An operator of small packing and inspection machines needs a miniature powered belt conveyor. It carries one part at a time across the short gap between two stations, where a cleat on the belt presses it into a sprung nest. The machines run two shifts a day, indoors and in dry air, and the operator repairs them itself. A worn belt must therefore come off while the conveyor stays on its bracket, with hex keys and without opening the drive. With the power off, the nest must not push the belt back.

The bracket holds the conveyor from one side only. The machine's own guard covers all moving parts. The motor controller sits in a cabinet and can be chosen to suit. This is a mid-priced machine unit: purchase cost counts, but less than a stopped machine.

The maker is a small precision machine shop. The volume doesn't pay for moulds or dies, and one fitter assembles the units at a bench.

| Need | Target or limit |
|---|---|
| Volume | 200 a year |
| Payload | 0.2 kg |
| Belt speed, loaded | at least 0.15 m/s |
| Push on the part, belt running | at least 8 N |
| Holding, power off | 8 N |
| Motor rating | 24 V, 5 W nominal |
| Belt travel signal | steps of 0.05 mm or finer |
| Size along, across, high, without leads | 135 x 80 x 65 mm |
| Mass | 400 g at most |
| Belt, from the operator's stock | endless, toothed inside, one 4 mm high cleat outside, 1.5 mm pitch, 18 mm wide, 213 mm long |
| Bracket | two M4 screws, 40 mm apart, one above the other |
| Hand leaning on the free end | 100 N, no lasting bend |
| Belt jammed at full speed | no damage |

**Design reasoning**

**What the belt asks of the drive**

The stocked belt sets the scale. A 42-tooth pulley has a pitch diameter of 42 × 1.5 / π = 20.05 mm and moves the belt 63 mm a turn. With an idler of similar size, 213 mm of belt gives roller centres of about 74.5 mm.

The nest needs 8 N. Sliding the payload over a bed adds about 0.6 N (0.2 kg at a friction of 0.3), and I allow 0.5 N for the belt's own pressure on the bed. That makes 9.1 N, or 0.091 Nm at the pulley. A speed of 0.15 m/s needs 143 rpm.

**Where a 22 mm motor can go**

A brushed motor would be simpler to drive, but two shifts a day wear its brushes. I take a flat brushless outrunner kit of 24 V and 5 W nominal, which gives 7.7 mNm at 5,220 rpm. It stands 17 mm above its mounting face.

Inside the pulley it doesn't fit: the rotor's band is 22.6 mm across and the pulley 19.6 mm. In line with the pulley, the frame (36 mm) and mounting plate (5 mm) leave 39 mm of the 80 mm width. The motor takes 17 mm of that, and 22 mm remain for gearhead, bearings and a brake. I stand the motor upright on a worm gearbox beside the frame instead. That needs no brake and keeps the width to 72.3 mm.

**Thirty to one, and no running back**

At 50% efficiency, and with a little bearing drag, the pull needs a ratio of at least 25. The speed allows at most 36. I choose 30: a single-start worm of module 0.6 and 7 mm pitch diameter, on a 30-tooth wheel.

The lead angle is atan(0.6 / 7) = 4.9°. Greased and running at a friction of 0.08, efficiency is tan 4.9° / tan 9.8° = 50%. At rest, a friction of 0.14 gives a friction angle of 8.5°, so the wheel can't drive the worm. A two-start worm would lose less, but its 9.7° lead angle would let the belt creep back.

The worm is case-hardened 16MnCr5 with polished flanks, and the wheel is phosphor bronze. They slide at 1.9 m/s, so the wheel is throated to bear along a line.

**A jam ends in the worm's bearing**

The rotor's inertia is about 9.4 g cm², so it holds 0.14 J at speed. If the belt stops within 1 mm, that is 140 N at the belt, 1.4 Nm at the pulley and 1.4 / 0.009 = 156 N along the worm. A slip clutch would cut this, but adds a part that wears and needs setting. I let a 5 x 13 x 4 bearing below the worm take the thrust both ways; its static rating is 430 N, but that is a radial load. Along its axis so small a ball bearing may take only about a quarter, 108 N, so this jam overloads it. The small upper bearing floats with 0.4 mm of room, so the two can't preload each other. A tongue and slot between motor and worm pass torque and no thrust.

**Keeping the wheel centred on the worm**

A throated wheel must stay in place along its shaft. The front output bearing locates it; the rear one floats in a cover. Aluminium outgrows a 19 mm steel ring by 0.01 mm in about 46 °C of warming, which would free a light press fit. So the front ring is bonded into a 19.02 mm bore against a shoulder.

**A frame held from one side**

With the bracket on one side, the belt can leave on the other. The adapter plate is tapped for the two M4 screws. The bearing cover's 13 mm nose and a 3 mm dowel, 15 mm away, carry the frame; one M5 screw clamps it.

A 100 N hand on the idler at full take-up puts 100 × 76.5 / 15 = 510 N on the dowel. The near drive plate's tongue, 8 x 9.9 mm, sees 6,050 / 131 = 46 MPa where it enters the bed, low against the 240 MPa or so at which 6061-T6 yields.

The shaft runs on to a third bearing in the far drive plate. That supports the pulley on both sides, but misalignment then loads the shaft: I estimate about 50 N for 0.05 mm.

**Belt path and take-up**

The bed's top lies at 10 mm above the roller axes, higher than the tooth line at either roller, so the belt rests on it. The pulley has no flanges. A channel 18.4 mm wide under the bed guides the return run.

The idler plates slide 2.5 mm in T-slots. Cone-point screws wedge them outward, each side by itself, so they also steer the belt. Screws from below lock them. The belt pulls tight at 0.5 to 0.6 mm.

**Counting travel at the motor**

A 48-pole ring on the rotor gives 96 counts a motor turn, or 2,880 a pulley turn: 0.022 mm of belt each. An encoder on the output would see gear play but need far finer division. This one doesn't see it, so positions should be approached from one side.

The sensor board sits under the rotor. The ring runs 0.4 mm above the sensors. Bond line, tolerances and run-out take 0.23 mm of that, and 0.14 mm of shaft end play leaves 0.03 mm if someone presses on the rotor.

Three phase leads and eleven signal leads are crimped into two connectors soldered to the board's tab, and run to the cabinet. A thermistor in the winding lets the controller stop a hot motor.

**Two hundred a year without moulds**

Bed, plates and housing are milled from 6061-T6. Tongues and slots get lead-ins, and the bed's pocket gets 3.5 mm corners for the cutter. Roller, axle and shaft are turned from 303 stainless; the output shaft's bearing seats are ground. Pulley and wheel are turned and hobbed. Motor kit, bearings, screws and plugs are bought.

**Assembly and repair**

The fitter builds the motor on its board and flange, and the wheel and rear bearing on the output shaft. The shaft enters the housing from behind, followed by cover and adapter plate. The worm screws up into mesh from below, and the motor drops on top. Near drive plate, pulley, far plate, bed and idler follow.

To change a belt, loosen the two idler lock screws, back off the take-up screws and push the idler in. The side plates are 18.5 mm high, lower than the pulley and the idler roller's middle, so the slack belt, eased down past the 1 mm guide rib, slides off the far side.

**Check against the brief**

| Target | Verdict |
|---|---|
| 200 a year | suits the processes; not costed |
| Payload 0.2 kg | met; included in the pull |
| Speed | met, 0.18 m/s |
| Push 8 N | about 10 N at a friction of 0.08; to be tested |
| Holding 8 N | holds by static friction; to be tested under vibration |
| 24 V, 5 W | met |
| Travel signal | met, 0.022 mm |
| Size | met: 120.7 x 72.3 x 58 mm at full take-up; the belt and its cleat add about 6 mm of length |
| Mass | met: 300 g estimated by volume, nearer 330 g summed by piece |
| Stocked belt, bracket | met |
| Belt change | met by layout; to be tried on the bracket |
| Hand, 100 N | tongue 46 MPa in bending; the T-slot's lips and the sideways twist are to be tested |
| Jam | missed: 156 N along the worm's lower bearing, against about 108 N allowed; before release it needs a bearing with a higher axial rating, or the drive a slip clutch. Then to be tested: wheel teeth, pulley set screws and the take-up, which a jammed return run pulls with up to 280 N, are unproven too |
| Two shifts | wheel wear to be tested |
| Mid price | not costed |

Weak spots I accept are the encoder's small gap, the third bearing on the shaft, an open motor that needs dry air, and walls of 0.75 mm between the threads in the tongues.

design.py (build123d, millimetres) builds the pieces and their assembly, and ends with product, the parts list, where each made piece names the folder of its shop programs. Its other words: bodies: what moves as one, the first standing still; joins: how the copies of a body hold; joints: a tree, each at 0 in the pose drawn; holds_by: the pair that keeps a setting, or hand, or load; flexible: thin and springy; stops: copies that meet at the end of a range; couples: gears, screws, belts and cables; cables: drawn only; order: each copy with the way it comes from, and how far; show: about six seconds of the product at work; stands: false if it is held, hung or bolted down; mounted: what a wall, door or bench holds; carries: the load of its use; yearly: how many are made in a year; spec: the ratings, loads, sizes and flows of such a product; drives: what moves each axis; tools: tool points with their payload; tolerances: datums, sizes and fits that matter, by piece. Part 1 of 2:

FILE: design.py
"""Miniature belt conveyor with a worm drive and an open flat motor, without its belt."""

import functools
import math

from build123d import *


# X runs along the belt toward the drive, Y across it from the adapter plate's front face, Z up.
AXIS_Z = 24  # both rollers above the adapter plate's lower edge
EDGE = 0.3  # broken edges and lead-ins
PITCHES = {2: 0.4, 2.5: 0.45, 3: 0.5, 4: 0.7, 5: 0.8}  # metric coarse threads
DRILL_POINT = 0.3  # height of a drill's point, in diameters

# Ball bearings: bore, outside, width
OUTPUT_BEARING = (8, 19, 6)  # 698
PULLEY_BEARING = (6, 13, 5)  # 686
IDLER_BEARING = (5, 13, 4)  # 695
WORM_BEARING = (3, 7, 3)  # 683 above the worm, radial load only
THRUST_BEARING = IDLER_BEARING  # sealed 695 below the worm, which takes its thrust both ways and keeps the grease in
MOTOR_BEARING = (2, 5, 2.5)  # MR52
BORE_TIGHT, SHAFT_TIGHT = 0.01, 0.006  # pressed rings: N7 bores and m5 journals
N7_BAND, M5_BAND = [-0.013, 0.005], {5: [-0.002, 0.003], 8: [0, 0.006]}  # their limits about the sizes as drawn: bores of 13, journals by size
PUSH_FIT = 0.01  # rings that slide on by hand: H7 bores and g6 journals
BOND_PLAY = 0.02  # round seats that retaining compound fills
END_PLAY = 0.1  # left in each stack of rings and shoulders
FLOAT = 0.4  # room behind a floating bearing, more than its stack of sizes can stray
PULLEY_SEAT_D, IDLER_SEAT_D, THRUST_SEAT_D = (size[1] - BORE_TIGHT for size in (PULLEY_BEARING, IDLER_BEARING, THRUST_BEARING))
OUTPUT_SEAT_D = OUTPUT_BEARING[1] + BOND_PLAY  # the front bearing is bonded in, and so holds the wheel's thrust in a warm housing too
WORM_SEAT_D, REAR_SEAT_D = (size[1] + PUSH_FIT for size in (WORM_BEARING, OUTPUT_BEARING))
SEAL_OUTER, SEAL_INNER = 16.8, 10.6  # rubber seals of the output bearings
THRUST_SEAL_D, SEAL_RECESS = 11, 0.2  # the thrust bearing's seals, and how far all seals lie behind their rings' faces

# Dowels ISO 8734: diameter, length, and how deep each is pressed in
FRAME_DOWEL, FLANGE_DOWEL = (3, 8, 3.5), (2, 6, 3.5)
DOWEL_TIGHT, DOWEL_PLAY = 0.008, 0.02  # over the nominal size: the m6 pin, and its loose hole
DOWEL_PILOT, DOWEL_AIR = 0.2, 0.5  # each hole is drilled this much smaller, and this much deeper, than it is reamed

# Bed
BED_L, BED_W, BED_H = 42, 36, 20
RUN_ON_L, RUN_ON_R = 3, 15  # the top rounds off over two pitches at each end, so that the belt's teeth land softly
BELT_W, GUIDE_PLAY = 18, 0.4  # the return run is guided at its edges
GUIDE_W, GUIDE_RELIEF = BELT_W + GUIDE_PLAY, 1.2  # channel in the underside, 0.45 clear of the belt's teeth
RIB_W, RIB_H, GUIDE_MOUTH = 2, 1, 0.5  # its walls reach past the belt's back
SLOT_H, SLOT_LIP = 10, 5.5  # mouth of the T-slot in each side
SLOT_HEAD_H, SLOT_DEPTH = 13.4, 8.1  # its undercut
POCKET_L, POCKET_W, POCKET_DEPTH, POCKET_R = 36, 11, 17, 3.5  # in the underside
TAKE_UP = 2.5  # travel of the idler
RAMP_D = 7  # 90 degree seats of the take-up screws
LOCK_M, LOCK_L, LOCK_INSET = 2.5, 8, 3.4  # frame screws, from below into the tongues
LOCK_HOLE, LOCK_SINK_D, LOCK_SINK = 2.9, 5, 2.7

# Side plates, measured from the roller's axis and from the outer face
SIDE_H, SIDE_T, CHEEK_T = 18.5, 8, 2
BLOCK_X, SHOULDER_X, TONGUE_END = 11, 16, 34.3
SLIDE_PLAY = 0.1
TONGUE_H, NECK_T = SLOT_H - SLIDE_PLAY, SLOT_LIP + SLIDE_PLAY / 2
HEAD_H, HEAD_X = 13, 20.5  # T-head of the tongue
TONGUE_LEAD_IN = 0.4  # round the tongue's end
MOUNT_M, MOUNT_X = 5, (22, 31)
LOCK_X = sum(MOUNT_X) / 2
NOTCH_W, NOTCH_FLOOR, NOTCH_ANGLE = 5.6, 7.6, 135
DRIVE_NOTCH_FLOOR = 8.5  # the drive plates' notch is only a shallow step
NOTCH_R = 0.8  # corners of the notch
DIMPLE_D, DIMPLE_AT, NICK, NICK_AT, NICK_ANGLE, MARK_DEPTH = 2.2, (-4.2, 3.1), (3, 1.2), (-1.8, 4.7), 125, 0.8
FAR_INSET = 2  # the far drive plate stands back from the bed's side
SCORE, SCORE_AT, SCORE_DEPTH = (5.2, 1.2), (BLOCK_X, -1.3), 0.5  # short groove across the edge of its block
BOSS_D, BOSS_HOLE = 17, 11
FRAME_DOWEL_X = 15  # clocks the near drive plate on the adapter plate

# Idler
ROLLER_D, ROLLER_END_D, ROLLER_L, ROLLER_LAND = 19, 18.4, 31.4, 16.5  # crowned
ROLLER_BORE, ROLLER_SEAT = 11.5, 5
AXLE_END_D, AXLE_FLATS, AXLE_PLAY = 4.4, 3, 0.08  # flatted ends
AXLE_HOLE = (AXLE_END_D + AXLE_PLAY, AXLE_FLATS + AXLE_PLAY, 0.8)
COLLAR_D = 7  # axle's middle and spacers
AXLE_SPAN = BED_W - 2 * (CHEEK_T + END_PLAY)
SEAT_SPAN = ROLLER_L - 2 * ROLLER_SEAT  # between the roller's two shoulders
COLLAR_L = SEAT_SPAN - END_PLAY
SPACER_L = (AXLE_SPAN - SEAT_SPAN) / 2 - IDLER_BEARING[2]

# Pulley. Its belt, 1.5 mm pitch, 18 wide and 213 long, slips on from the far side and is tight at 0.6 of take-up
PULLEY_TEETH, PULLEY_D, PULLEY_L, GROOVE_W, GROOVE_DEPTH = 42, 19.6, 19.4, 0.9, 0.6
PULLEY_BORE = 6.02
PITCH_D = PULLEY_TEETH * 1.5 / math.pi  # of the belt's cords
IDLER_RATIO = PITCH_D / (ROLLER_D + 2 * GROOVE_DEPTH + PITCH_D - PULLEY_D)  # the belt rides the idler on its teeth
GRUB_M, GRUB_L, GRUB_Z = 3, 6, (-4.5, 4.5)

# Adapter plate, measured from the output axis
ADAPTER_X, ADAPTER_H, ADAPTER_T, ADAPTER_R = (-28, 30), 2 * AXIS_Z, 5, 1
FOOT_M, FOOT_Z = 4, 20  # tapped for the machine's bracket
CAP_HOLE, CAP_L = 5.5, 12
CAP_SLOT = 2.2  # the cap screw's hole is drawn out toward the idler, and its end shows beside the head

# Gearbox housing, measured from the output axis
BOX_X, BOX_W, BOX_H = (-14, 26), 28, 28
FACE_M, FACE_DEPTH = 2.5, 5
FRONT_HOLES = [(-10, 10), (10, -10)]  # x, z
END_HOLES = [(-4, -10), (-24, -10), (-14, 10)]  # y, z
BOX_M, BOX_SCREW_L, BOX_DEPTH = 3, 10, 6.5
BOX_SCREWS = [(-10, 10), (22, 10), (22, -10)]  # from behind the adapter plate
BOX_HOLE, BOX_SINK_D, BOX_HEAD = 3.4, 6.92, 6.72  # ISO 10642
BEARING_PROUD, SHAFT_PROUD = 1.5, 1.8
SHOULDER_D, SHOULDER_L = 17, 1.5  # behind the front bearing's outer ring
WHEEL_ROOM_D = 20.5
COVER_D, COVER_L, COVER_IN_BOX, COVER_BORE, COVER_RELIEF = 22, 7.9, 5, 8.5, 0.3
COVER_RECESS_D, COVER_RECESS = COVER_D + 0.4, COVER_L - COVER_IN_BOX + END_PLAY
FRAME_PILOT_D, FRAME_PILOT_END = 13, 11  # the cover's nose, which centres the adapter plate and the near drive plate
SEAT_PLAY = 0.03  # spigots in their bores

# Worm gearing, 30:1 at a lead angle of 4.9 degrees, which still holds at rest
MODULE, WHEEL_TEETH, WORM_PD, PRESSURE_ANGLE, BACKLASH = 0.6, 30, 7, 20, 0.025
LEAD = math.pi * MODULE
LEAD_ANGLE = math.degrees(math.atan(MODULE / WORM_PD))
WHEEL_PD = MODULE * WHEEL_TEETH
WORM_X, WORM_Y = (WHEEL_PD + WORM_PD) / 2, -BOX_W / 2
WORM_D, WORM_ROOT_D = WORM_PD + 2 * MODULE, WORM_PD - 2.5 * MODULE
WORM_GAP = LEAD / 2 + BACKLASH - 2.5 * MODULE * math.tan(math.radians(PRESSURE_ANGLE))  # at the root
WORM_THREAD, WORM_SEATS = (-4, 4), (-8, 6.2)  # heights from the mesh
WORM_NECK_D, RUN_OUT_D, WORM_COLLAR_D, WORM_COLLAR_L = 4.2, 5.2, 6.5, 1
WORM_FLOOR = WORM_SEATS[0] - THRUST_BEARING[2]  # where both retaining rings bear
WORM_BOTTOM, WORM_TOP = -13.6, 11.4
CLIP_GROOVE_D, CLIP_GROOVE_W, CLIP_T = 4.8, 0.7, 0.6  # DIN 471 on the worm
RING_GROOVE_D, RING_GROOVE_W, RING_T, RING_W, RING_GAP = 13.6, 1.1, 1, 1.3, 4  # snap ring SB 13 in the housing
DOG_W, DOG_L, DOG_GAP, DOG_LEAD_IN = 1.2, 2, 0.5, 0.4  # tongue that the coupling drives, and the air under the coupling
CHAMBER_D, WORM_RELIEF_D = 11, 5.6
WINDOW_D, WINDOW_DEPTH = 6, 1.5  # opens the floor of the flange's seat where both chambers meet it, so that no sliver hangs over the mesh
WHEEL_D, WHEEL_FACE, WHEEL_BORE = 19.5, 3.6, 8.02
THROAT_R, HOB_R = WORM_PD / 2 - MODULE, WORM_PD / 2 + 1.25 * MODULE  # the wheel's tips and roots, from the worm's axis
HUB_D, HUB_NOSE_D, HUB_NOSE_L = 13, 9.6, 0.5  # the nose bears on the front bearing's inner ring
KEY_W, KEY_L, KEY_IN_SHAFT, KEY_IN_HUB = 2, 8, 1.2, 1  # DIN 6885
COUPLING_D, COUPLING_BORE, COUPLING_SLOT = 5, 2.03, 1.4
COUPLING_NOSE_D, COUPLING_NOSE_L = 3.4, 1.1  # stops on the motor's snap ring

# Output shaft, stations along Y. The front bearing locates it and centres the wheel on the worm; the rear one floats in the cover.
FRONT_BEARING_Y = -BOX_W - BEARING_PROUD
SHAFT_FRONT = FRONT_BEARING_Y - SHAFT_PROUD
WHEEL_Y = (FRONT_BEARING_Y + OUTPUT_BEARING[2], WORM_Y + WHEEL_FACE / 2)
REAR_BEARING_Y = -COVER_IN_BOX
SHAFT_COLLAR_D, SHAFT_NECK_D, SHAFT_REAR = 10.4, 7.8, 38.5
SHAFT_NECK = REAR_BEARING_Y + OUTPUT_BEARING[2] + EDGE
SHAFT_STEP = ADAPTER_T + (BED_W - PULLEY_L) / 2  # the pulley stops here
FLAT_L, FLAT_R = 15, 2.5  # under the pulley's set screws
CENTRE_D = 2

# Motor flange, measured from the housing's top
FLANGE_D, FLANGE_T = 26, 3
SPIGOT_D, SPIGOT_L, NOSE_D = 19, 6.2, 9.2
NOSE_L = BOX_H / 2 - WORM_SEATS[1]
WHEEL_STEP_X, WHEEL_STEP = -5.9, 2.2  # cut from the spigot, to clear the wheel
FLANGE_DOWEL_R, FLANGE_DOWEL_ANGLE = 7.3, 30  # brings the spigot's thread to the housing's hole
PIN_M, PIN_L, PIN_HEAD, PIN_RIM, PIN_DROP = 2.5, 8, 4.7, 0.2, 4  # countersunk screw that holds the spigot
PIN_THREAD, PIN_DRILLED = 4.2, 4.9
MOTOR_M, MOTOR_SCREW_L, MOTOR_GRIP, MOTOR_HOLE, MOTOR_SINK_D = 2, 6, 4.4, 2.2, 4.1  # 1.6 into the motor, which allows 1.8

# Motor, measured from its mounting face
MOTOR_PCD, MOTOR_ANGLES, PILOT_D, PILOT_L = 13.5, (90, 210, 330), 8, 1
BASE_D, BASE_T, TUBE_D, TUBE_TOP = 21.2, 2, 6.4, 13.5
PEG_D, PEG_AT = 1.5, (-8.5, 0)  # clocks the board on the base
SOLDER_ROOM, SOLDER_ROOM_AT, SOLDER_ROOM_DEPTH = (7, 3, 1), (0, -5.1), 1.2  # in the base, under the winding's pins
MOTOR_SHAFT = (-5, 16.1)  # ordered with a short end
SNAP_GROOVE_D, SNAP_D, SNAP_T, SPRING_T = 1.6, 3.2, 0.3, 0.4
COILS, STACK, STATOR_D, YOKE_D, TOOTH_W, SHOE_T, SHOE_GAP = 9, (6.6, 13.6), 17.8, 8.8, 1.8, 0.8, 1.2
COIL_R, COIL_TURNS, COIL_BUILD = (4.7, 7.7), 6, (0.75, 1.45)  # the coil thickens outward
LINK_R, LINK_D = 5.3, 0.7  # ring that joins the coils
LEAD_ANGLES, LEAD_D, LEAD_DRILL = (245, 270, 295), 0.6, 0.7  # its three pins, which time the Hall latches to 3 electrical degrees
BEAD_D, BEAD_Z, BEAD_R, BEAD_ANGLE = 1.8, (4.4, 6.4), 6.9, -20  # thermistor, potted between two coils
BEAD_PITCH, BEAD_FOOT, BEAD_WIRE = 1.2, (1, 0.5, 0.3), 0.3  # its legs
MAGNETS, MAGNET_R, MAGNET_ARC, MAGNET_Z = 12, (9.1, 10.1), 26, (5.2, 14)
RING_D, BAND_D, BAND_Z = 21.8, 22.6, (4.6, 7.3)
TARGET_R = (10.4, 11.2)  # the pale encoder ring
TARGET_POLES = 48  # magnetised along the axis
RING_TOP, RIM_BORE, RIM_TOP = 14.9, 18.6, 15.2
SPOKE_ANGLES, SPOKE_W, STAR_Z, STAR_HUB_R = (30, 90, 150, 240, 300), 1.9, (15.5, 17), 4.2
RECESS_D, RECESS_Z, STAR_BOSS_D, STAR_BOSS_Z, STAR_NECK_D = 5.6, 15.3, 4, 15.9, 7.4

# Sensor board and plugs, measured from the motor's axis
BOARD_R, BOARD_TAB, BOARD_T, BOARD_HOLE, BOARD_CORNER = 11.7, 22.2, 0.8, 6.5, 0.6
LATCH_H, LATCH_GAP = 0.5, 0.4  # the encoder's flat Hall latches on their solder, at their highest, and the running gap over them
TARGET_Z = BASE_T + BOARD_T + LATCH_H + LATCH_GAP  # the encoder ring's underside, from the motor's mounting face
PHASE_AT, PHASE_PITCH, PHASE_PLUG, PHASE_DRILL, PHASE_WIRE = (14.6, -9.7), 2.5, (8.2, 3.6, 7.4), 0.9, 1.7
SENSOR_AT, SENSOR_PITCH, SENSOR_PLUG, SENSOR_DRILL, SENSOR_WIRE = (20.6, 2), 1.5, (2.8, 18, 5.2), 0.7, 1
PHASE_PINS = [(PHASE_AT[0] + (k - 1) * PHASE_PITCH, PHASE_AT[1]) for k in range(3)]
SENSOR_PINS = [(SENSOR_AT[0], SENSOR_AT[1] + (5 - k) * SENSOR_PITCH) for k in range(11)]
TEST_PADS, TEST_DRILL = [(20.6, -8.45), (20.6, -10.5)], 0.5
CRIMP_DEPTH, PIN_TAIL = 2.5, 0.8
PEG_HOLE = PEG_D + 0.1

# Places in the product
BED_X, BED_Y = -SHOULDER_X - BED_L / 2, ADAPTER_T + BED_W / 2
FAR_Y = ADAPTER_T + BED_W
IDLER_X = -2 * SHOULDER_X - BED_L
BOX_TOP = AXIS_Z + BOX_H / 2
MOTOR_Z = BOX_TOP + FLANGE_T
BOARD_Z = MOTOR_Z + BASE_T
COUPLING_Z = AXIS_Z + WORM_TOP - DOG_L + DOG_GAP
COUPLING_L = MOTOR_Z - SNAP_T - COUPLING_Z
RAMP_X = BED_L / 2 + SHOULDER_X - MOUNT_X[1] + TAKE_UP  # from the bed's middle toward the idler
LOCK_BED_X = BED_L / 2 + SHOULDER_X - LOCK_X
LOCK_TRAVEL = TAKE_UP - (LOCK_HOLE - LOCK_M) / 2  # between the centres of a take-up slot
JACK_L, JACK_TIP = 6, 1.25  # ISO 4027 cone point; 3 to 4 mm of thread carry its 30 N
JACK_Y = SLOT_DEPTH + RAMP_D / 2 - TAKE_UP - JACK_TIP / 2 - JACK_L  # from the bed's side


# ---------------------------------------------------------------- features that many pieces share


def polar(r, angle):
    return (r * math.cos(math.radians(angle)), r * math.sin(math.radians(angle)))


def facing(origin, way):
    """The place of a hole or screw whose mouth or head looks that way."""
    return Location(Plane(origin=origin, z_dir=way))


def turned(outside, inside=None):
    """A round piece about Z from its (diameter, z) outlines, both listed in the same direction."""
    inside = inside or [(0, outside[0][1]), (0, outside[-1][1])]
    with BuildPart() as piece:
        with BuildSketch(Plane.XZ):
            with BuildLine():
                Polyline([(d / 2, z) for d, z in [*outside, *reversed(inside)]], close=True)
            make_face()
        revolve(axis=Axis.Z)
    return piece.part


def barrel(d, z0, z1, edge=EDGE):
    """Outline of a diameter with both edges broken; a negative edge opens a bore's mouths."""
    return [(d - 2 * edge, z0), (d, z0 + abs(edge)), (d, z1 - abs(edge)), (d - 2 * edge, z1)]


def plain(d, z0, z1):
    return [(d, z0), (d, z1)]


def core(m):
    return m - PITCHES[m]


def drilled_depth(m, depth):
    return depth + 3 * PITCHES[m]


def tapped(m, depth, through=False):
    """What a chamfered, tapped hole takes away below z = 0."""
    mouth = [(m + 0.5, 0), (m, -0.25), (m, -depth)]
    if through:
        return turned(mouth)
    floor = drilled_depth(m, depth)
    return turned([*mouth, (core(m), -depth), (core(m), -floor), (0.01, -floor - DRILL_POINT * core(m))])


def seat(d, depth, lead_in=EDGE):
    """What a bore with a lead-in takes away below z = 0."""
    return turned([(d + 2 * lead_in, 0), (d, -lead_in), (d, -depth)])


def dowel_hole(d, depth, fit=0):
    """What a blind, reamed hole for a dowel takes away below z = 0."""
    return turned([(d + fit + 2 * EDGE, 0), *plain(d + fit, -EDGE, -depth), *plain(d - DOWEL_PILOT, -depth, -depth - DOWEL_AIR)])


# ---------------------------------------------------------------- conveyor frame


GUIDE_WALL = [
    (-BED_L / 2, -GUIDE_W / 2 - GUIDE_MOUTH), (RUN_ON_L - BED_L / 2, -GUIDE_W / 2),
    (BED_L / 2 - RUN_ON_L, -GUIDE_W / 2), (BED_L / 2, -GUIDE_W / 2 - GUIDE_MOUTH)]


def make_bed():
    """Slider bed with a T-slot in each side and the belt's guide underneath; origin in its middle."""
    with BuildPart() as bed:
        with BuildSketch(Plane.YZ):
            Rectangle(BED_W, BED_H)
            for side in (-1, 1):
                with Locations((side * (BED_W - SLOT_LIP) / 2, 0)):
                    Rectangle(SLOT_LIP, SLOT_H, mode=Mode.SUBTRACT)
                with Locations((side * (BED_W - SLOT_LIP - SLOT_DEPTH) / 2, 0)):
                    Rectangle(SLOT_DEPTH - SLOT_LIP, SLOT_HEAD_H, mode=Mode.SUBTRACT)
        extrude(amount=BED_L / 2, both=True)
        ends = bed.faces().filter_by(Plane.YZ).edges()
        chamfer([edge for edge in ends if abs(edge.center().Y) < BED_W / 2 - EDGE and abs(edge.center().Z) < SLOT_HEAD_H / 2 + EDGE], EDGE)  # the slots' mouths
        with BuildSketch(Plane.XZ):
            with Locations((BED_L / 2 - RUN_ON_L, BED_H / 2 - RUN_ON_R)):
                Rectangle(2 * RUN_ON_L, RUN_ON_R + 1, align=Align.MIN)
                Circle(RUN_ON_R, mode=Mode.SUBTRACT)
                Rectangle(2 * RUN_ON_L, RUN_ON_R - 2, align=Align.MIN, mode=Mode.SUBTRACT)
            mirror(about=Plane.YZ)
        extrude(amount=BED_W, both=True, mode=Mode.SUBTRACT)
        underside = Plane.XY.offset(-BED_H / 2)
        with BuildSketch(underside):
            Rectangle(BED_L, GUIDE_W + 2 * RIB_W)
        extrude(amount=-RIB_H)
        with BuildSketch(underside.offset(GUIDE_RELIEF)):
            Polygon(*GUIDE_WALL, *((-x, -y) for x, y in GUIDE_WALL), align=None)
        extrude(amount=-GUIDE_RELIEF - RIB_H, mode=Mode.SUBTRACT)
        with BuildSketch(underside):
            RectangleRounded(POCKET_L, POCKET_W, POCKET_R)
        extrude(amount=POCKET_DEPTH, mode=Mode.SUBTRACT)
        for d, depth in ((LOCK_SINK_D, LOCK_SINK), (LOCK_HOLE, BED_H / 2)):
            with BuildSketch(underside):
                for y in (LOCK_INSET - BED_W / 2, BED_W / 2 - LOCK_INSET):
                    with Locations((LOCK_BED_X, y)):
                        Circle(d / 2)
                    with Locations((-LOCK_BED_X - LOCK_TRAVEL / 2, y)):
                        SlotCenterToCenter(LOCK_TRAVEL, d)
            extrude(amount=depth, mode=Mode.SUBTRACT)
        with Locations([facing((-RAMP_X, side * (BED_W / 2 - SLOT_DEPTH), 0), (0, side, 0)) for side in (-1, 1)]):
            Cone(0, RAMP_D / 2, RAMP_D / 2, align=(Align.CENTER, Align.CENTER, Align.MAX), mode=Mode.SUBTRACT)
    return bed.part


def side_plate(hand, inset=0, notch_floor=NOTCH_FLOOR):
    """What all four side plates share: origin on the roller's axis in the bed's side face, tongue toward +X, Z inward."""
    with BuildPart() as plate:
        with BuildSketch(Plane.XY.offset(inset)) as cheek:
            Circle(SIDE_H / 2)
            Rectangle(BLOCK_X, SIDE_H, align=(Align.MIN, Align.CENTER))
            with PolarLocations(notch_floor + NOTCH_W / 2, 1, hand * NOTCH_ANGLE):
                RectangleRounded(NOTCH_W, NOTCH_W, NOTCH_R, mode=Mode.SUBTRACT)
        extrude(amount=CHEEK_T)
        for x0, x1, high, z0 in ((BLOCK_X, SHOULDER_X, SIDE_H, inset), (SHOULDER_X, TONGUE_END, TONGUE_H, 0), (HEAD_X, TONGUE_END, HEAD_H, NECK_T)):
            with Locations((x0, 0, z0)):
                Box(x1 - x0, high, SIDE_T - z0, align=(Align.MIN, Align.CENTER, Align.MIN))
        chamfer(plate.faces().sort_by(Axis.X)[-1].edges().sort_by(Axis.Z)[1:], TONGUE_LEAD_IN)
        with Locations([facing((x, 0, 0), (0, 0, -1)) for x in MOUNT_X]):
            add(tapped(MOUNT_M, SIDE_T, through=True), mode=Mode.SUBTRACT)
        with Locations(facing((LOCK_X, 0, LOCK_INSET), (0, 1, 0))):
            Cylinder(LOCK_M / 2, SIDE_H, mode=Mode.SUBTRACT)
    return plate.part


def idler_plate(hand):
    with BuildPart() as plate:
        add(side_plate(hand))
        with BuildSketch():
            RectangleRounded(*AXLE_HOLE)
        extrude(amount=CHEEK_T, mode=Mode.SUBTRACT)
        chamfer(plate.edges(Select.LAST).filter_by_position(Axis.X, -AXLE_END_D, AXLE_END_D).group_by(Axis.Z)[-1], EDGE)
    return plate.part


def drive_plate(hand, inset):
    with BuildPart() as plate:
        add(side_plate(hand, inset, DRIVE_NOTCH_FLOOR))
        with BuildSketch(Plane.XY.offset(inset + CHEEK_T)):
            Circle(BOSS_D / 2)
        extrude(amount=SIDE_T - inset - CHEEK_T)
    return plate.part


def make_near_idler_plate():
    with BuildPart() as plate:
        add(idler_plate(1))
        with BuildSketch():
            with Locations(DIMPLE_AT):
                Circle(DIMPLE_D / 2)
            with Locations(NICK_AT):
                SlotOverall(*NICK, rotation=NICK_ANGLE)
        extrude(amount=MARK_DEPTH, mode=Mode.SUBTRACT)
    return plate.part


def make_far_idler_plate():
    with BuildPart() as plate:
        add(idler_plate(1))
        mirror(about=Plane.XZ, mode=Mode.REPLACE)
    return plate.part


def make_near_drive_plate():
    """Sits on the bearing cover's nose and a dowel, which carry the frame; the shaft passes freely."""
    with BuildPart() as plate:
        add(drive_plate(1, 0))
        with Locations(facing((0, 0, 0), (0, 0, -1))):
            add(seat(FRAME_PILOT_D, SIDE_T), mode=Mode.SUBTRACT)
        with Locations(facing((FRAME_DOWEL_X, 0, 0), (0, 0, -1))):
            add(dowel_hole(FRAME_DOWEL[0], FRAME_DOWEL[1] - FRAME_DOWEL[2], DOWEL_PLAY), mode=Mode.SUBTRACT)
    return plate.part


def make_far_drive_plate():
    with BuildPart() as plate:
        add(drive_plate(-1, FAR_INSET))
        with Locations((0, 0, SIDE_T)):
            add(seat(PULLEY_SEAT_D, PULLEY_BEARING[2]), mode=Mode.SUBTRACT)
            Hole(BOSS_HOLE / 2)
        with BuildSketch(Plane.XY.offset(SIDE_T)):
            with Locations(SCORE_AT):
                SlotOverall(*SCORE)
        extrude(amount=-SCORE_DEPTH, mode=Mode.SUBTRACT)
    return plate.part


# ---------------------------------------------------------------- idler and pulley

ROLLER_OUTSIDE = [
    (ROLLER_END_D - 2 * EDGE, -ROLLER_L / 2), (ROLLER_END_D, EDGE - ROLLER_L / 2), *plain(ROLLER_D, -ROLLER_LAND / 2, ROLLER_LAND / 2),
    (ROLLER_END_D, ROLLER_L / 2 - EDGE), (ROLLER_END_D - 2 * EDGE, ROLLER_L / 2)]
ROLLER_MOUTH = [(ROLLER_BORE, SEAT_SPAN / 2), *plain(IDLER_SEAT_D, SEAT_SPAN / 2, ROLLER_L / 2 - EDGE), (IDLER_SEAT_D + 2 * EDGE, ROLLER_L / 2)]
AXLE_HALF = [
    (COLLAR_D, COLLAR_L / 2), *plain(IDLER_BEARING[0] - PUSH_FIT, COLLAR_L / 2, AXLE_SPAN / 2 - EDGE),
    *plain(AXLE_END_D, AXLE_SPAN / 2, BED_W / 2 - 0.2), (AXLE_END_D - 0.4, BED_W / 2)]
SPACER_BORE = IDLER_BEARING[0] + 0.1


def both_ends(half):
    return [*((d, -z) for d, z in reversed(half)), *half]


def make_idler_roller():
    return turned(ROLLER_OUTSIDE, both_ends(ROLLER_MOUTH))


def make_idler_axle():
    with BuildPart() as axle:
        add(turned(both_ends(AXLE_HALF)))
        with BuildSketch(Plane.YZ):
            with GridLocations(AXLE_FLATS + AXLE_END_D, AXLE_SPAN + AXLE_END_D, 2, 2):
                Rectangle(AXLE_END_D, AXLE_END_D)
        extrude(amount=AXLE_END_D, both=True, mode=Mode.SUBTRACT)
    return axle.part


def make_idler_spacer():
    return turned(plain(COLLAR_D, 0, SPACER_L), plain(SPACER_BORE, 0, SPACER_L))


def make_pulley():
    with BuildPart() as pulley:
        with BuildSketch():
            Circle(PULLEY_D / 2)
            with PolarLocations(PULLEY_D / 2, PULLEY_TEETH):
                SlotOverall(2 * GROOVE_DEPTH, GROOVE_W, mode=Mode.SUBTRACT)
        extrude(amount=PULLEY_L / 2, both=True)
        add(turned(barrel(PULLEY_BORE, -PULLEY_L / 2, PULLEY_L / 2, -EDGE)), mode=Mode.SUBTRACT)
        with BuildSketch(Plane.YZ):
            with Locations([(0, z) for z in GRUB_Z]):
                Circle(GRUB_M / 2)
        extrude(amount=PULLEY_D, mode=Mode.SUBTRACT)
    return pulley.part


# ---------------------------------------------------------------- gearbox

FRONT, BACK, UP, DOWN, LEFT = (0, -1, 0), (0, 1, 0), (0, 0, 1), (0, 0, -1), (-1, 0, 0)
PIN_Z = BOX_H / 2 - PIN_DROP
PIN_HOLE, PIN_SINK_D = LOCK_HOLE, PIN_HEAD + 2 * PIN_RIM
SPIGOT_BORE_L = SPIGOT_L + 0.2
FLANGE_DOWEL_AT = polar(FLANGE_DOWEL_R, FLANGE_DOWEL_ANGLE)


def make_adapter_plate():
    """Origin on the output axis in the front face."""
    with BuildPart() as plate:
        with BuildSketch(Plane.XZ):
            with Locations((sum(ADAPTER_X) / 2, 0)):
                RectangleRounded(ADAPTER_X[1] - ADAPTER_X[0], ADAPTER_H, ADAPTER_R)
        extrude(amount=-ADAPTER_T)
        chamfer(plate.edges().group_by(Axis.Y)[0] + plate.edges().group_by(Axis.Y)[-1], EDGE)
        with Locations(facing((0, 0, 0), FRONT)):
            add(seat(COVER_RECESS_D, COVER_RECESS), mode=Mode.SUBTRACT)
        with Locations(facing((0, COVER_RECESS, 0), FRONT)):
            add(seat(FRAME_PILOT_D, ADAPTER_T), mode=Mode.SUBTRACT)
        with Locations(facing((-FRAME_DOWEL_X, ADAPTER_T, 0), BACK)):
            add(dowel_hole(FRAME_DOWEL[0], FRAME_DOWEL[2]), mode=Mode.SUBTRACT)
        with Locations([facing((0, 0, z), FRONT) for z in (-FOOT_Z, FOOT_Z)]):
            add(tapped(FOOT_M, ADAPTER_T, through=True), mode=Mode.SUBTRACT)
        with BuildSketch(Plane.XZ):
            with Locations((-MOUNT_X[0] - CAP_SLOT / 2, 0)):
                SlotCenterToCenter(CAP_SLOT, CAP_HOLE)
        extrude(amount=-ADAPTER_T, mode=Mode.SUBTRACT)
        with Locations([facing((x, ADAPTER_T, z), BACK) for x, z in BOX_SCREWS]):
            CounterSinkHole(BOX_HOLE / 2, BOX_SINK_D / 2, counter_sink_angle=90)
    return plate.part


def make_housing():
    """Origin on the output axis in the back face."""
    with BuildPart() as housing:
        with Locations((BOX_X[0], 0, 0)):
            Box(BOX_X[1] - BOX_X[0], BOX_W, BOX_H, align=(Align.MIN, Align.MAX, Align.CENTER))
        chamfer(housing.edges(), 0.2)
        with Locations(facing((0, -BOX_W, 0), FRONT)):
            add(seat(OUTPUT_SEAT_D, OUTPUT_BEARING[2] - BEARING_PROUD, 0.4), mode=Mode.SUBTRACT)
        with Locations(facing((0, 0, 0), BACK)):
            add(seat(COVER_D, COVER_IN_BOX), mode=Mode.SUBTRACT)
            Hole(WHEEL_ROOM_D / 2, -WHEEL_Y[0] - SHOULDER_L)
            Hole(SHOULDER_D / 2)
        with Locations((WORM_X, WORM_Y, BOX_H / 2)):
            add(seat(SPIGOT_D, SPIGOT_BORE_L), mode=Mode.SUBTRACT)
            Hole(CHAMBER_D / 2)
            with Locations((-CHAMBER_D / 2, 0, -SPIGOT_BORE_L)):
                Hole(WINDOW_D / 2, WINDOW_DEPTH)
            with Locations((*FLANGE_DOWEL_AT, -SPIGOT_BORE_L)):
                add(dowel_hole(FLANGE_DOWEL[0], FLANGE_DOWEL[2]), mode=Mode.SUBTRACT)
        with Locations(facing((WORM_X, WORM_Y, -BOX_H / 2), DOWN)):
            add(seat(THRUST_SEAT_D, BOX_H / 2 + WORM_SEATS[0]), mode=Mode.SUBTRACT)
        with Locations((WORM_X, WORM_Y, WORM_FLOOR)):
            Cylinder(RING_GROOVE_D / 2, RING_GROOVE_W, align=(Align.CENTER, Align.CENTER, Align.MAX), mode=Mode.SUBTRACT)
        with Locations([facing((x, -BOX_W, z), FRONT) for x, z in FRONT_HOLES] + [facing((BOX_X[0], y, z), LEFT) for y, z in END_HOLES]):
            add(tapped(FACE_M, FACE_DEPTH), mode=Mode.SUBTRACT)
        with Locations([facing((x, 0, z), BACK) for x, z in BOX_SCREWS]):
            add(tapped(BOX_M, BOX_DEPTH), mode=Mode.SUBTRACT)
        with Locations(facing((WORM_X, -BOX_W, PIN_Z), FRONT)):
            add(seat(PIN_HOLE, BOX_W / 2, (PIN_SINK_D - PIN_HOLE) / 2), mode=Mode.SUBTRACT)
    return housing.part


COVER_END, COVER_FLOOR = COVER_IN_BOX + FRAME_PILOT_END, OUTPUT_BEARING[2] + FLOAT
COVER_OUTSIDE = [*barrel(COVER_D - SEAT_PLAY, 0, COVER_L), *plain(FRAME_PILOT_D - SEAT_PLAY, COVER_L, COVER_END - EDGE), (FRAME_PILOT_D - SEAT_PLAY - 2 * EDGE, COVER_END)]
COVER_INSIDE = [
    (REAR_SEAT_D + 2 * EDGE, 0), *plain(REAR_SEAT_D, EDGE, COVER_FLOOR), *plain(SHOULDER_D, COVER_FLOOR, COVER_FLOOR + COVER_RELIEF),
    *plain(COVER_BORE, COVER_FLOOR + COVER_RELIEF, COVER_END)]


def make_bearing_cover():
    """Closes the wheel's chamber, which holds 1 g of grease, carries the rear bearing, and centres the conveyor on its nose."""
    return turned(COVER_OUTSIDE, COVER_INSIDE)


def shaft_outline(stock=0.0):
    """The output shaft's diameters; stock is what the grinder takes off each seat's."""
    big, small = OUTPUT_BEARING[0] + SHAFT_TIGHT + stock, PULLEY_BEARING[0] - PUSH_FIT + stock
    return [
        (big - 2 * EDGE, SHAFT_FRONT), *plain(big, SHAFT_FRONT + EDGE, WHEEL_Y[1]), *plain(SHAFT_COLLAR_D, WHEEL_Y[1], REAR_BEARING_Y),
        *plain(big, REAR_BEARING_Y, SHAFT_NECK), *plain(SHAFT_NECK_D, SHAFT_NECK + 2 * EDGE, SHAFT_STEP - EDGE), (SHAFT_NECK_D - EDGE, SHAFT_STEP),
        *plain(small, SHAFT_STEP, SHAFT_REAR - EDGE), (small - 2 * EDGE, SHAFT_REAR)]


KEY_Y = sum(WHEEL_Y) / 2


def make_output_shaft():
    """Z runs along the product's Y; keyway and flat lie toward +X."""
    with BuildPart() as shaft:
        add(turned(shaft_outline(), [(CENTRE_D, SHAFT_FRONT), (0, SHAFT_FRONT + CENTRE_D / 2), (0, SHAFT_REAR - CENTRE_D / 2), (CENTRE_D, SHAFT_REAR)]))
        with BuildSketch(Plane.YZ.offset(OUTPUT_BEARING[0] / 2 - KEY_IN_SHAFT)):
            with Locations((0, KEY_Y)):
                SlotOverall(KEY_L, KEY_W, rotation=90)
        extrude(amount=KEY_W, mode=Mode.SUBTRACT)
        with BuildSketch(Plane.YZ.offset(FLAT_R)):
            with Locations((0, BED_Y)):
                Rectangle(PULLEY_BEARING[0], FLAT_L)
        extrude(amount=FLAT_R, mode=Mode.SUBTRACT)
    return shaft.part


WHEEL_Z = (WHEEL_Y[0] - WORM_Y, WHEEL_FACE / 2)
HUB_OUTSIDE = [*plain(HUB_NOSE_D, WHEEL_Z[0], WHEEL_Z[0] + HUB_NOSE_L), *plain(HUB_D, WHEEL_Z[0] + HUB_NOSE_L, -WHEEL_FACE / 2)]


def tooth_gap(z):
    """What a hob of the worm's size rolls out of the wheel, z beside its middle; the gap lies toward +X."""
    pitch_r, slope = WHEEL_PD / 2, math.tan(math.radians(PRESSURE_ANGLE))

    def thread(out, side):
        """A flank of the hob in this plane, out from the hob's axis."""
        r = math.hypot(out, z)
        return MODULE / 2 * math.asin(z / r) + side * ((LEAD / 2 + BACKLASH) / 2 - (r - WORM_PD / 2) * slope)

    def flank(out, side):
        """The point of the wheel that it touches, when its normal runs through the pitch point."""
        lean = (thread(out + 0.001, side) - thread(out - 0.001, side)) / 0.002
        x = WORM_X - out
        y = (x - pitch_r) / lean
        return polar(math.hypot(x, y), math.degrees(math.atan2(y, x) - (y - thread(out, side)) / pitch_r))

    root, rim = math.sqrt(HOB_R**2 - z**2), WORM_X - WHEEL_D / 2
    flanks = [[flank(root + (rim - root) * k / 4, side) for k in range(5)] for side in (-1, 1)]
    floor = [polar(WORM_X - root, math.degrees(thread(root, side) / pitch_r)) for side in (-1, 1)]
    with BuildSketch(Plane.XY.offset(z)) as gap:
        with BuildLine():
            for points in flanks:
                Spline(points)
            Polyline(flanks[0][0], *floor, flanks[1][0])
            Line(flanks[0][-1], flanks[1][-1])
        make_face()
    return gap.sketch


def make_worm_wheel():
    """Throated, so that the worm bears along a line: 190 MPa at the rated torque. Origin in the middle of the teeth."""
    with BuildPart() as gap:
        loft([tooth_gap(k * (WHEEL_FACE / 4 + 0.05)) for k in range(-2, 3)])
    with BuildPart() as wheel:
        add(turned([*HUB_OUTSIDE, *plain(WHEEL_D, -WHEEL_FACE / 2, WHEEL_FACE / 2)], barrel(WHEEL_BORE, *WHEEL_Z, -EDGE)))
        Torus(WORM_X, THROAT_R, mode=Mode.SUBTRACT)
        with PolarLocations(0, WHEEL_TEETH, 180 / WHEEL_TEETH):
            add(gap.part, mode=Mode.SUBTRACT)
        with BuildSketch():
            Rectangle(OUTPUT_BEARING[0] / 2 + KEY_IN_HUB, KEY_W, align=(Align.MIN, Align.CENTER))
        extrude(amount=WHEEL_Z[1] - WHEEL_Z[0], both=True, mode=Mode.SUBTRACT)
    return wheel.part


def worm_outline(stock=0.0):
    """The worm's blank without its groove; stock is what the grinder takes off each journal's diameter."""
    lower, upper = (size[0] + SHAFT_TIGHT + stock for size in (THRUST_BEARING, WORM_BEARING))
    collar = WORM_SEATS[0] + WORM_COLLAR_L
    return [
        (lower - 2 * EDGE, WORM_BOTTOM), *plain(lower, WORM_BOTTOM + EDGE, WORM_SEATS[0]), *plain(WORM_COLLAR_D, WORM_SEATS[0], collar),
        *plain(RUN_OUT_D, collar, WORM_THREAD[0]), *plain(WORM_D, WORM_THREAD[0], WORM_THREAD[1] - 2.25 * MODULE), (WORM_ROOT_D, WORM_THREAD[1]),
        *plain(WORM_NECK_D, WORM_THREAD[1], WORM_SEATS[1]), *plain(upper, WORM_SEATS[1], WORM_TOP - EDGE), (upper - 2 * EDGE, WORM_TOP)]


def make_worm():
    """Single start, right hand; origin at the height of the mesh."""
    # Its journals are ground; its hardened flanks are polished in place of thread grinding
    rise = 2.5 * MODULE
    flare = rise * math.tan(math.radians(PRESSURE_ANGLE))
    with BuildPart() as turn:
        with BuildSketch(Plane.XZ):
            root = WORM_ROOT_D / 2
            Polygon((root, -WORM_GAP / 2), (root + rise, -WORM_GAP / 2 - flare), (root + rise, WORM_GAP / 2 + flare), (root, WORM_GAP / 2), align=None)
        sweep(path=Edge.make_helix(LEAD, LEAD, root), is_frenet=True)
    with BuildPart() as worm:
        add(turned(worm_outline()))
        for k in range(math.floor(WORM_THREAD[0] / LEAD), math.ceil(WORM_THREAD[1] / LEAD)):
            with Locations((0, 0, k * LEAD)):
                add(turn.part, mode=Mode.SUBTRACT)
        groove = (WORM_FLOOR - CLIP_GROOVE_W, WORM_FLOOR)
        add(turned(plain(WORM_COLLAR_D, *groove), plain(CLIP_GROOVE_D, *groove)), mode=Mode.SUBTRACT)
        with BuildSketch(Plane.YZ):
            with Locations((0, WORM_TOP)):
                Rectangle(WORM_NECK_D, DOG_L, align=(Align.CENTER, Align.MAX))
            with Locations((0, WORM_TOP - DOG_L)):
                Rectangle(DOG_W, DOG_L - DOG_LEAD_IN, align=(Align.CENTER, Align.MIN), mode=Mode.SUBTRACT)
            with Locations((0, WORM_TOP - DOG_LEAD_IN)):
                Trapezoid(DOG_W, DOG_LEAD_IN, 45, align=(Align.CENTER, Align.MIN), mode=Mode.SUBTRACT)
        extrude(amount=WORM_NECK_D, both=True, mode=Mode.SUBTRACT)
    return worm.part


COUPLING_OUTSIDE = [*barrel(COUPLING_D, 0, COUPLING_L - COUPLING_NOSE_L, 0.2), *plain(COUPLING_NOSE_D, COUPLING_L - COUPLING_NOSE_L, COUPLING_L)]


def make_coupling():
    """Bonded to the motor's shaft; its slot drives the worm and passes no thrust. Both lead-ins together find the tongue within 35 degrees either way."""
    with BuildPart() as coupling:
        add(turned(COUPLING_OUTSIDE, [*plain(COUPLING_BORE, 0, COUPLING_L - EDGE), (COUPLING_BORE + 2 * EDGE, COUPLING_L)]))
        with BuildSketch(Plane.YZ):
            Rectangle(COUPLING_SLOT, DOG_L, align=(Align.CENTER, Align.MIN))
            Trapezoid(COUPLING_SLOT + 2 * DOG_LEAD_IN, DOG_LEAD_IN, 45, align=(Align.CENTER, Align.MIN))
        extrude(amount=COUPLING_D, both=True, mode=Mode.SUBTRACT)
    return coupling.part


FLANGE_OUTSIDE = [
    (NOSE_D - 2 * EDGE, -NOSE_L), *plain(NOSE_D, EDGE - NOSE_L, -SPIGOT_L), (SPIGOT_D - 2 * EDGE, -SPIGOT_L),
    *plain(SPIGOT_D - SEAT_PLAY, EDGE - SPIGOT_L, 0), *barrel(FLANGE_D, 0, FLANGE_T, 0.2)]
PILOT_Z = FLANGE_T - PILOT_L - 0.2
SEAT_END_Z = WORM_BEARING[2] + FLOAT - NOSE_L
FLANGE_INSIDE = [
    (WORM_SEAT_D + 2 * EDGE, -NOSE_L), *plain(WORM_SEAT_D, EDGE - NOSE_L, SEAT_END_Z), *plain(WORM_RELIEF_D, SEAT_END_Z, PILOT_Z),
    *plain(PILOT_D + SEAT_PLAY, PILOT_Z, FLANGE_T - EDGE), (PILOT_D + 2 * EDGE, FLANGE_T)]
MOTOR_SCREWS = [polar(MOTOR_PCD / 2, angle) for angle in MOTOR_ANGLES]


def make_motor_flange():
    """Carries the motor above and the worm's upper bearing, which floats, in its nose; origin on the housing's top."""
    with BuildPart() as flange:
        add(turned(FLANGE_OUTSIDE, FLANGE_INSIDE))
        with Locations([facing((x, y, -SPIGOT_L), DOWN) for x, y in MOTOR_SCREWS]):
            CounterBoreHole(MOTOR_HOLE / 2, MOTOR_SINK_D / 2, SPIGOT_L + FLANGE_T - MOTOR_GRIP)
        with Locations((WHEEL_STEP_X, 0, WHEEL_STEP - SPIGOT_L)):
            Box(SPIGOT_D, SPIGOT_D, NOSE_L, align=(Align.MAX, Align.CENTER, Align.MAX), mode=Mode.SUBTRACT)
        with Locations(facing((*FLANGE_DOWEL_AT, -SPIGOT_L), DOWN)):
            add(dowel_hole(FLANGE_DOWEL[0], FLANGE_DOWEL[1] - FLANGE_DOWEL[2], DOWEL_PLAY), mode=Mode.SUBTRACT)
        with Locations(facing((0, -SPIGOT_D / 2, -PIN_DROP), FRONT)):
            add(turned([*plain(PIN_M, 0, -PIN_THREAD), *plain(core(PIN_M), -PIN_THREAD, -PIN_DRILLED), (0.01, -PIN_DRILLED - DRILL_POINT * core(PIN_M))]), mode=Mode.SUBTRACT)
    return flange.part


# ---------------------------------------------------------------- motor: a kit of base, wound stator and rotor, built up on the sensor board

LEAD_PINS = [polar(LINK_R, angle) for angle in LEAD_ANGLES]


def make_sensor_board():
    with BuildPart() as board:
        with BuildSketch() as outline:
            Circle(BOARD_R)
            Rectangle(BOARD_TAB, 2 * BOARD_R, align=(Align.MIN, Align.CENTER))
            fillet(outline.vertices().group_by(Axis.X)[-1], BOARD_CORNER)
            for places, d in (([(0, 0)], BOARD_HOLE), ([PEG_AT], PEG_HOLE), (LEAD_PINS, LEAD_DRILL), (PHASE_PINS, PHASE_DRILL), (SENSOR_PINS, SENSOR_DRILL), (TEST_PADS, TEST_DRILL)):
                with Locations(places):
                    Circle(d / 2, mode=Mode.SUBTRACT)
        extrude(amount=BOARD_T)
    return board.part


def make_motor_base():
    with BuildPart() as base:
        add(turned([*plain(PILOT_D, -PILOT_L, 0), *plain(BASE_D, 0, BASE_T), *plain(TUBE_D - BOND_PLAY, BASE_T, TUBE_TOP)], plain(MOTOR_BEARING[1], -PILOT_L, TUBE_TOP)))
        with Locations(MOTOR_SCREWS):
            Hole(MOTOR_M / 2)
        with Locations(PEG_AT):
            add(turned([*plain(PEG_D, BASE_T, BASE_T + BOARD_T - EDGE), (PEG_D - 2 * EDGE, BASE_T + BOARD_T)]))
        with BuildSketch(Plane.XY.offset(BASE_T)):
            with Locations(SOLDER_ROOM_AT):
                RectangleRounded(*SOLDER_ROOM)
        extrude(amount=-SOLDER_ROOM_DEPTH, mode=Mode.SUBTRACT)
    return base.part

def make_motor_stator():
    shoe_r = STATOR_D / 2 - SHOE_T
    with BuildPart() as stator:
        with BuildSketch(Plane.XY.offset(STACK[0])):
            Circle(STATOR_D / 2)
            Circle(shoe_r, mode=Mode.SUBTRACT)
            with PolarLocations(shoe_r, COILS, 180 / COILS):
                Rectangle(4 * SHOE_T, SHOE_GAP, mode=Mode.SUBTRACT)
            with PolarLocations(0, COILS):
                Rectangle(shoe_r + SHOE_T / 2, TOOTH_W, align=(Align.MIN, Align.CENTER))
            Circle(YOKE_D / 2)
            Circle(TUBE_D / 2, mode=Mode.SUBTRACT)
        extrude(amount=STACK[1] - STACK[0])
    return stator.part


@functools.cache
def make_motor_winding():
    """Nine coils in star, with three pins that pass through the board and are soldered from below."""
    high, step = STACK[1] - STACK[0], (COIL_R[1] - COIL_R[0]) / COIL_TURNS
    with BuildPart() as coil:
        for k in range(COIL_TURNS):
            build = COIL_BUILD[0] + (COIL_BUILD[1] - COIL_BUILD[0]) * k / (COIL_TURNS - 1)
            with BuildSketch(Plane.YZ.offset(COIL_R[0] + k * step)):
                RectangleRounded(TOOTH_W + 2 * build, high + 2 * COIL_BUILD[1] - 0.1 * abs(k - 3), build + 0.3)
            extrude(amount=step, taper=15)
        Box(STATOR_D, TOOTH_W, high, mode=Mode.SUBTRACT)
    link_z = STACK[0] - COIL_BUILD[1]
    with BuildPart() as winding:
        with Locations((0, 0, sum(STACK) / 2)):
            with PolarLocations(0, COILS):
                add(coil.part)
        add(turned(plain(2 * LINK_R + LINK_D, link_z - 0.2, link_z + 0.4), plain(2 * LINK_R - LINK_D, link_z - 0.2, link_z + 0.4)))
        with BuildSketch(Plane.XY.offset(link_z)):
            with Locations(LEAD_PINS):
                Circle(LEAD_D / 2)
        extrude(amount=BASE_T - PIN_TAIL - link_z)
    return winding.part


def make_thermistor():
    """Bead in its drop of heat-conducting adhesive, which takes the shape of the two coils; it stands on two solder feet."""
    top, winding = BASE_T + BOARD_T, make_motor_winding()
    with BuildPart() as thermistor:
        with Locations(Location((*polar(BEAD_R, BEAD_ANGLE), 0), BEAD_ANGLE)):
            add(turned(barrel(BEAD_D, *BEAD_Z)))
            with Locations([(0, side * BEAD_PITCH / 2, top) for side in (-1, 1)]):
                Box(*BEAD_FOOT, align=(Align.CENTER, Align.CENTER, Align.MIN))
                Cylinder(BEAD_WIRE / 2, BEAD_Z[0] + EDGE - top, align=(Align.CENTER, Align.CENTER, Align.MIN))
        add(winding, mode=Mode.SUBTRACT)
    return thermistor.part


UPPER_BEARING_Z = TUBE_TOP - MOTOR_BEARING[2]


def make_motor_spacer():
    ends = (MOTOR_BEARING[2], UPPER_BEARING_Z - SPRING_T)
    return turned(plain(MOTOR_BEARING[1] - 0.05, *ends), plain(4, *ends))


def make_motor_spring():
    ends = (UPPER_BEARING_Z - SPRING_T, UPPER_BEARING_Z)
    return turned(plain(MOTOR_BEARING[1] - 0.1, *ends), plain(3.8, *ends))


def make_motor_shaft():
    d = MOTOR_BEARING[0]
    outline = barrel(d, *MOTOR_SHAFT, 0.2)
    return turned([*outline[:2], (d, -SNAP_T), *plain(SNAP_GROOVE_D, -SNAP_T, 0), (d, 0), *outline[2:]])


def make_motor_snap_ring():
    with BuildPart() as ring:
        with BuildSketch():
            Circle(SNAP_D / 2)
            Circle(SNAP_GROOVE_D / 2, mode=Mode.SUBTRACT)
            Rectangle(SNAP_D, 0.8 * SNAP_GROOVE_D, align=(Align.MIN, Align.CENTER), mode=Mode.SUBTRACT)
        extrude(amount=-SNAP_T)
    return ring.part


def make_rotor_star():
    """Open top of the rotor: five unevenly spaced spokes on a rim."""
    with BuildPart() as star:
        with BuildSketch(Plane.XY.offset(STAR_Z[0])) as spokes:
            Circle(STAR_HUB_R - 1)
            with Locations([Rot(0, 0, angle) for angle in SPOKE_ANGLES]):
                Rectangle(RING_D, SPOKE_W, align=(Align.MIN, Align.CENTER))
            Circle(RING_D / 2, mode=Mode.INTERSECT)
            for a, b in zip(SPOKE_ANGLES, (*SPOKE_ANGLES[1:], SPOKE_ANGLES[0] + 360)):
                half = math.radians(b - a) / 2
                round_r = (STAR_HUB_R * math.sin(half) - SPOKE_W / 2) / (1 - math.sin(half))  # touches both spokes and the hub
                reach = (STAR_HUB_R + round_r) * math.cos(half)
                centre = polar(STAR_HUB_R + round_r, (a + b) / 2)
                Polygon((0, 0), polar(reach, a), centre, polar(reach, b), align=None)
                with Locations(centre):
                    Circle(round_r, mode=Mode.SUBTRACT)
        extrude(amount=STAR_Z[1] - STAR_Z[0])
        add(turned([*plain(2 * MAGNET_R[1], MAGNET_Z[1], RING_TOP), *plain(RING_D, RING_TOP, RIM_TOP)], plain(RIM_BORE, MAGNET_Z[1], RIM_TOP)))
        with BuildSketch(Plane.XY.offset(RIM_TOP)):
            add(spokes.sketch_local)
            Circle(RIM_BORE / 2, mode=Mode.SUBTRACT)
        extrude(amount=STAR_Z[0] - RIM_TOP)
        add(turned([*plain(3, TUBE_TOP, MAGNET_Z[1]), *plain(STAR_NECK_D, MAGNET_Z[1], STAR_Z[0])]))
        add(turned(plain(RECESS_D, RECESS_Z, STAR_Z[1]), [*plain(STAR_BOSS_D, RECESS_Z, STAR_BOSS_Z), *plain(0, STAR_BOSS_Z, STAR_Z[1])]), mode=Mode.SUBTRACT)
        Hole(MOTOR_BEARING[0] / 2)
    return star.part


def make_rotor_ring():
    """Steel return ring with its balancing band."""
    return turned([(BAND_D - 0.4, BAND_Z[0]), *plain(BAND_D, BAND_Z[0] + 0.2, BAND_Z[1] - EDGE), *plain(RING_D, BAND_Z[1], RING_TOP)], plain(2 * MAGNET_R[1], BAND_Z[0], RING_TOP))


def make_rotor_magnet():
    with BuildPart() as magnet:
        with BuildSketch(Plane.XZ):
            with Locations((MAGNET_R[0], MAGNET_Z[0])):
                Rectangle(MAGNET_R[1] - MAGNET_R[0], MAGNET_Z[1] - MAGNET_Z[0], align=Align.MIN)
        revolve(axis=Axis.Z, revolution_arc=MAGNET_ARC)
    return magnet.part


def make_encoder_ring():
    """Two flat Hall latches on the board read its underside across the running gap."""
    return turned(plain(2 * TARGET_R[1], TARGET_Z, BAND_Z[0]), plain(2 * TARGET_R[0], TARGET_Z, BAND_Z[0]))


def plug(size, pins, wire, drill):
    """Board-in crimp housing that stands on the board at z = 0, with a cavity and a solder pin for each wire."""
    middle = Vector(*pins[len(pins) // 2])
    with BuildPart() as housing:
        with Locations(middle):
            Box(*size, align=(Align.CENTER, Align.CENTER, Align.MIN))
        chamfer(housing.edges().filter_by(Axis.Z), 0.2)
        with BuildSketch(Plane.XY.offset(size[2])):
            with Locations(pins):
                Rectangle(*((wire + 0.3, wire + 0.8) if size[0] > size[1] else (wire + 0.6, wire + 0.15)))
        extrude(amount=-CRIMP_DEPTH, mode=Mode.SUBTRACT)
        with BuildSketch():
            with Locations(pins):
                Circle(drill / 2 - 0.1)
        extrude(amount=-BOARD_T - PIN_TAIL)
    return housing.part


def make_phase_plug():
    return plug(PHASE_PLUG, PHASE_PINS, PHASE_WIRE, PHASE_DRILL)


def make_sensor_plug():
    return plug(SENSOR_PLUG, SENSOR_PINS, SENSOR_WIRE, SENSOR_DRILL)


# ---------------------------------------------------------------- standard parts


@functools.cache
def make_inner_ring(bore, outside, width):
    return turned(plain(bore + 0.32 * (outside - bore), 0, width), plain(bore, 0, width))


@functools.cache
def make_outer_ring(bore, outside, width):
    return turned(barrel(outside, 0, width, min(EDGE, width / 12)), plain(bore + 0.32 * (outside - bore) + 0.4, 0, width))


def make_output_inner_ring():
    return turned(plain(SEAL_INNER, 0, OUTPUT_BEARING[2]), barrel(OUTPUT_BEARING[0], 0, OUTPUT_BEARING[2], -0.2))


def make_output_outer_ring():
    return turned(barrel(OUTPUT_BEARING[1], 0, OUTPUT_BEARING[2]), plain(SEAL_OUTER, 0, OUTPUT_BEARING[2]))


def make_output_seals():
    ends = (SEAL_RECESS, OUTPUT_BEARING[2] - SEAL_RECESS)
    return turned(plain(SEAL_OUTER, *ends), plain(SEAL_INNER + 0.1, *ends))


def make_thrust_outer_ring():
    with BuildPart() as ring:
        add(make_outer_ring(*THRUST_BEARING))
        with Locations(facing((0, 0, 0), DOWN), facing((0, 0, THRUST_BEARING[2]), UP)):
            Hole(THRUST_SEAL_D / 2, SEAL_RECESS)
    return ring.part


def socket_screw(outline, key, depth):
    """A screw from its outline, head first, with a hexagon socket."""
    with BuildPart() as screw:
        add(turned(outline))
        with BuildSketch(Plane.XY.offset(outline[0][1])):
            RegularPolygon(key / 2, 6, major_radius=False, rotation=30)
        extrude(amount=-depth, mode=Mode.SUBTRACT)
    return screw.part


def shank(m, top, length):
    return [*plain(m, top, 0.12 * m - length), (0.76 * m, -length)]


@functools.cache
def make_cap_screw(m, length):
    head, key = {2: (3.8, 1.5), 2.5: (4.5, 2), 5: (8.5, 4)}[m]
    return socket_screw([(head - 0.16 * m, m), *plain(head, 0.9 * m, 0), *shank(m, 0, length)], key, 0.55 * m)


def make_adapter_screw():
    with BuildPart() as screw:
        add(make_cap_screw(MOUNT_M, CAP_L))
        with BuildSketch(Plane.XY.offset(0.8)):
            with PolarLocations(4.3, 40):
                Rectangle(0.25, 0.25, rotation=45)
        extrude(amount=MOUNT_M, mode=Mode.SUBTRACT)
    return screw.part


def make_housing_screw():
    return socket_screw([(BOX_HEAD, 0), *shank(BOX_M, (BOX_M - BOX_HEAD) / 2, BOX_SCREW_L)], 2, 1.3)


def make_flange_screw():
    with BuildPart() as screw:
        add(turned([*plain(PIN_HEAD, 0, -PIN_RIM), *shank(PIN_M, (PIN_M - PIN_SINK_D) / 2, PIN_L)]))
        with BuildSketch():
            Circle(1.15)
            with PolarLocations(1.25, 6):
                Circle(0.42, mode=Mode.SUBTRACT)  # hexalobular socket T8
        extrude(amount=-0.9, mode=Mode.SUBTRACT)
    return screw.part


def make_pulley_set_screw():
    return socket_screw(shank(GRUB_M, 0, GRUB_L), 1.5, 2.3)


def make_take_up_screw():
    return socket_screw([*plain(MOUNT_M, 0, (MOUNT_M - JACK_TIP) / 2 - JACK_L), (JACK_TIP, -JACK_L)], 2.5, 2.3)


def make_wheel_key():
    with BuildPart() as key:
        with BuildSketch():
            SlotOverall(KEY_L, KEY_W)
        extrude(amount=KEY_W)
        chamfer(key.edges().group_by(Axis.Z)[0] + key.edges().group_by(Axis.Z)[-1], 0.2)
    return key.part


def make_dowel(d, length):
    return turned(barrel(d + DOWEL_TIGHT, 0, length, 0.1 * d))


def make_bore_snap_ring():
    with BuildPart() as ring:
        with BuildSketch():
            Circle(RING_GROOVE_D / 2)
            Circle(RING_GROOVE_D / 2 - RING_W, mode=Mode.SUBTRACT)
            Rectangle(RING_GROOVE_D, RING_GAP, align=(Align.MIN, Align.CENTER), mode=Mode.SUBTRACT)
        extrude(amount=RING_T)
    return ring.part


def make_shaft_circlip():
    inner, lug, back, lug_w, gap, eye = CLIP_GROOVE_D / 2, 2.5, 1.1, 1.7, 0.8, 1
    across = (gap + lug_w) / 2
    with BuildPart() as ring:
        with BuildSketch():
            with Locations((0, 0.2 * back)):
                Circle(inner + 0.8 * back)
            with Locations((-across, -0.6 * inner), (across, -0.6 * inner)):
                Rectangle(lug_w, inner + lug, align=(Align.CENTER, Align.MAX))
            Circle(inner + lug, mode=Mode.INTERSECT)
            Circle(inner, mode=Mode.SUBTRACT)
            Rectangle(gap, inner + 2 * lug, align=(Align.CENTER, Align.MAX), mode=Mode.SUBTRACT)
            down = math.sqrt((inner + lug - eye) ** 2 - across**2)
            with Locations((-across, -down), (across, -down)):
                Circle(eye / 2, mode=Mode.SUBTRACT)
        extrude(amount=CLIP_T)
    return ring.part


# ---------------------------------------------------------------- assembly


def across(x, y, x_dir=(1, 0, 0), way=BACK):
    """On a roller's axis, the piece's Z across the belt."""
    return Location(Plane(origin=(x, y, AXIS_Z), x_dir=x_dir, z_dir=way))


def on_shaft(y):
    """On the output axis, keyway and flat underneath."""
    return across(0, y, DOWN)


def on_worm(z):
    return Pos(WORM_X, WORM_Y, z)


MOTOR_AT = on_worm(MOTOR_Z)
OUTPUT_SEATS = [on_shaft(FRONT_BEARING_Y), on_shaft(REAR_BEARING_Y)]
PULLEY_SEAT = on_shaft(FAR_Y - SIDE_T)
IDLER_SEATS = [across(IDLER_X, BED_Y - SEAT_SPAN / 2 - IDLER_BEARING[2]), across(IDLER_X, BED_Y + SEAT_SPAN / 2)]
THRUST_SEAT, WORM_SEAT = on_worm(AXIS_Z + WORM_FLOOR), on_worm(AXIS_Z + WORM_SEATS[1])
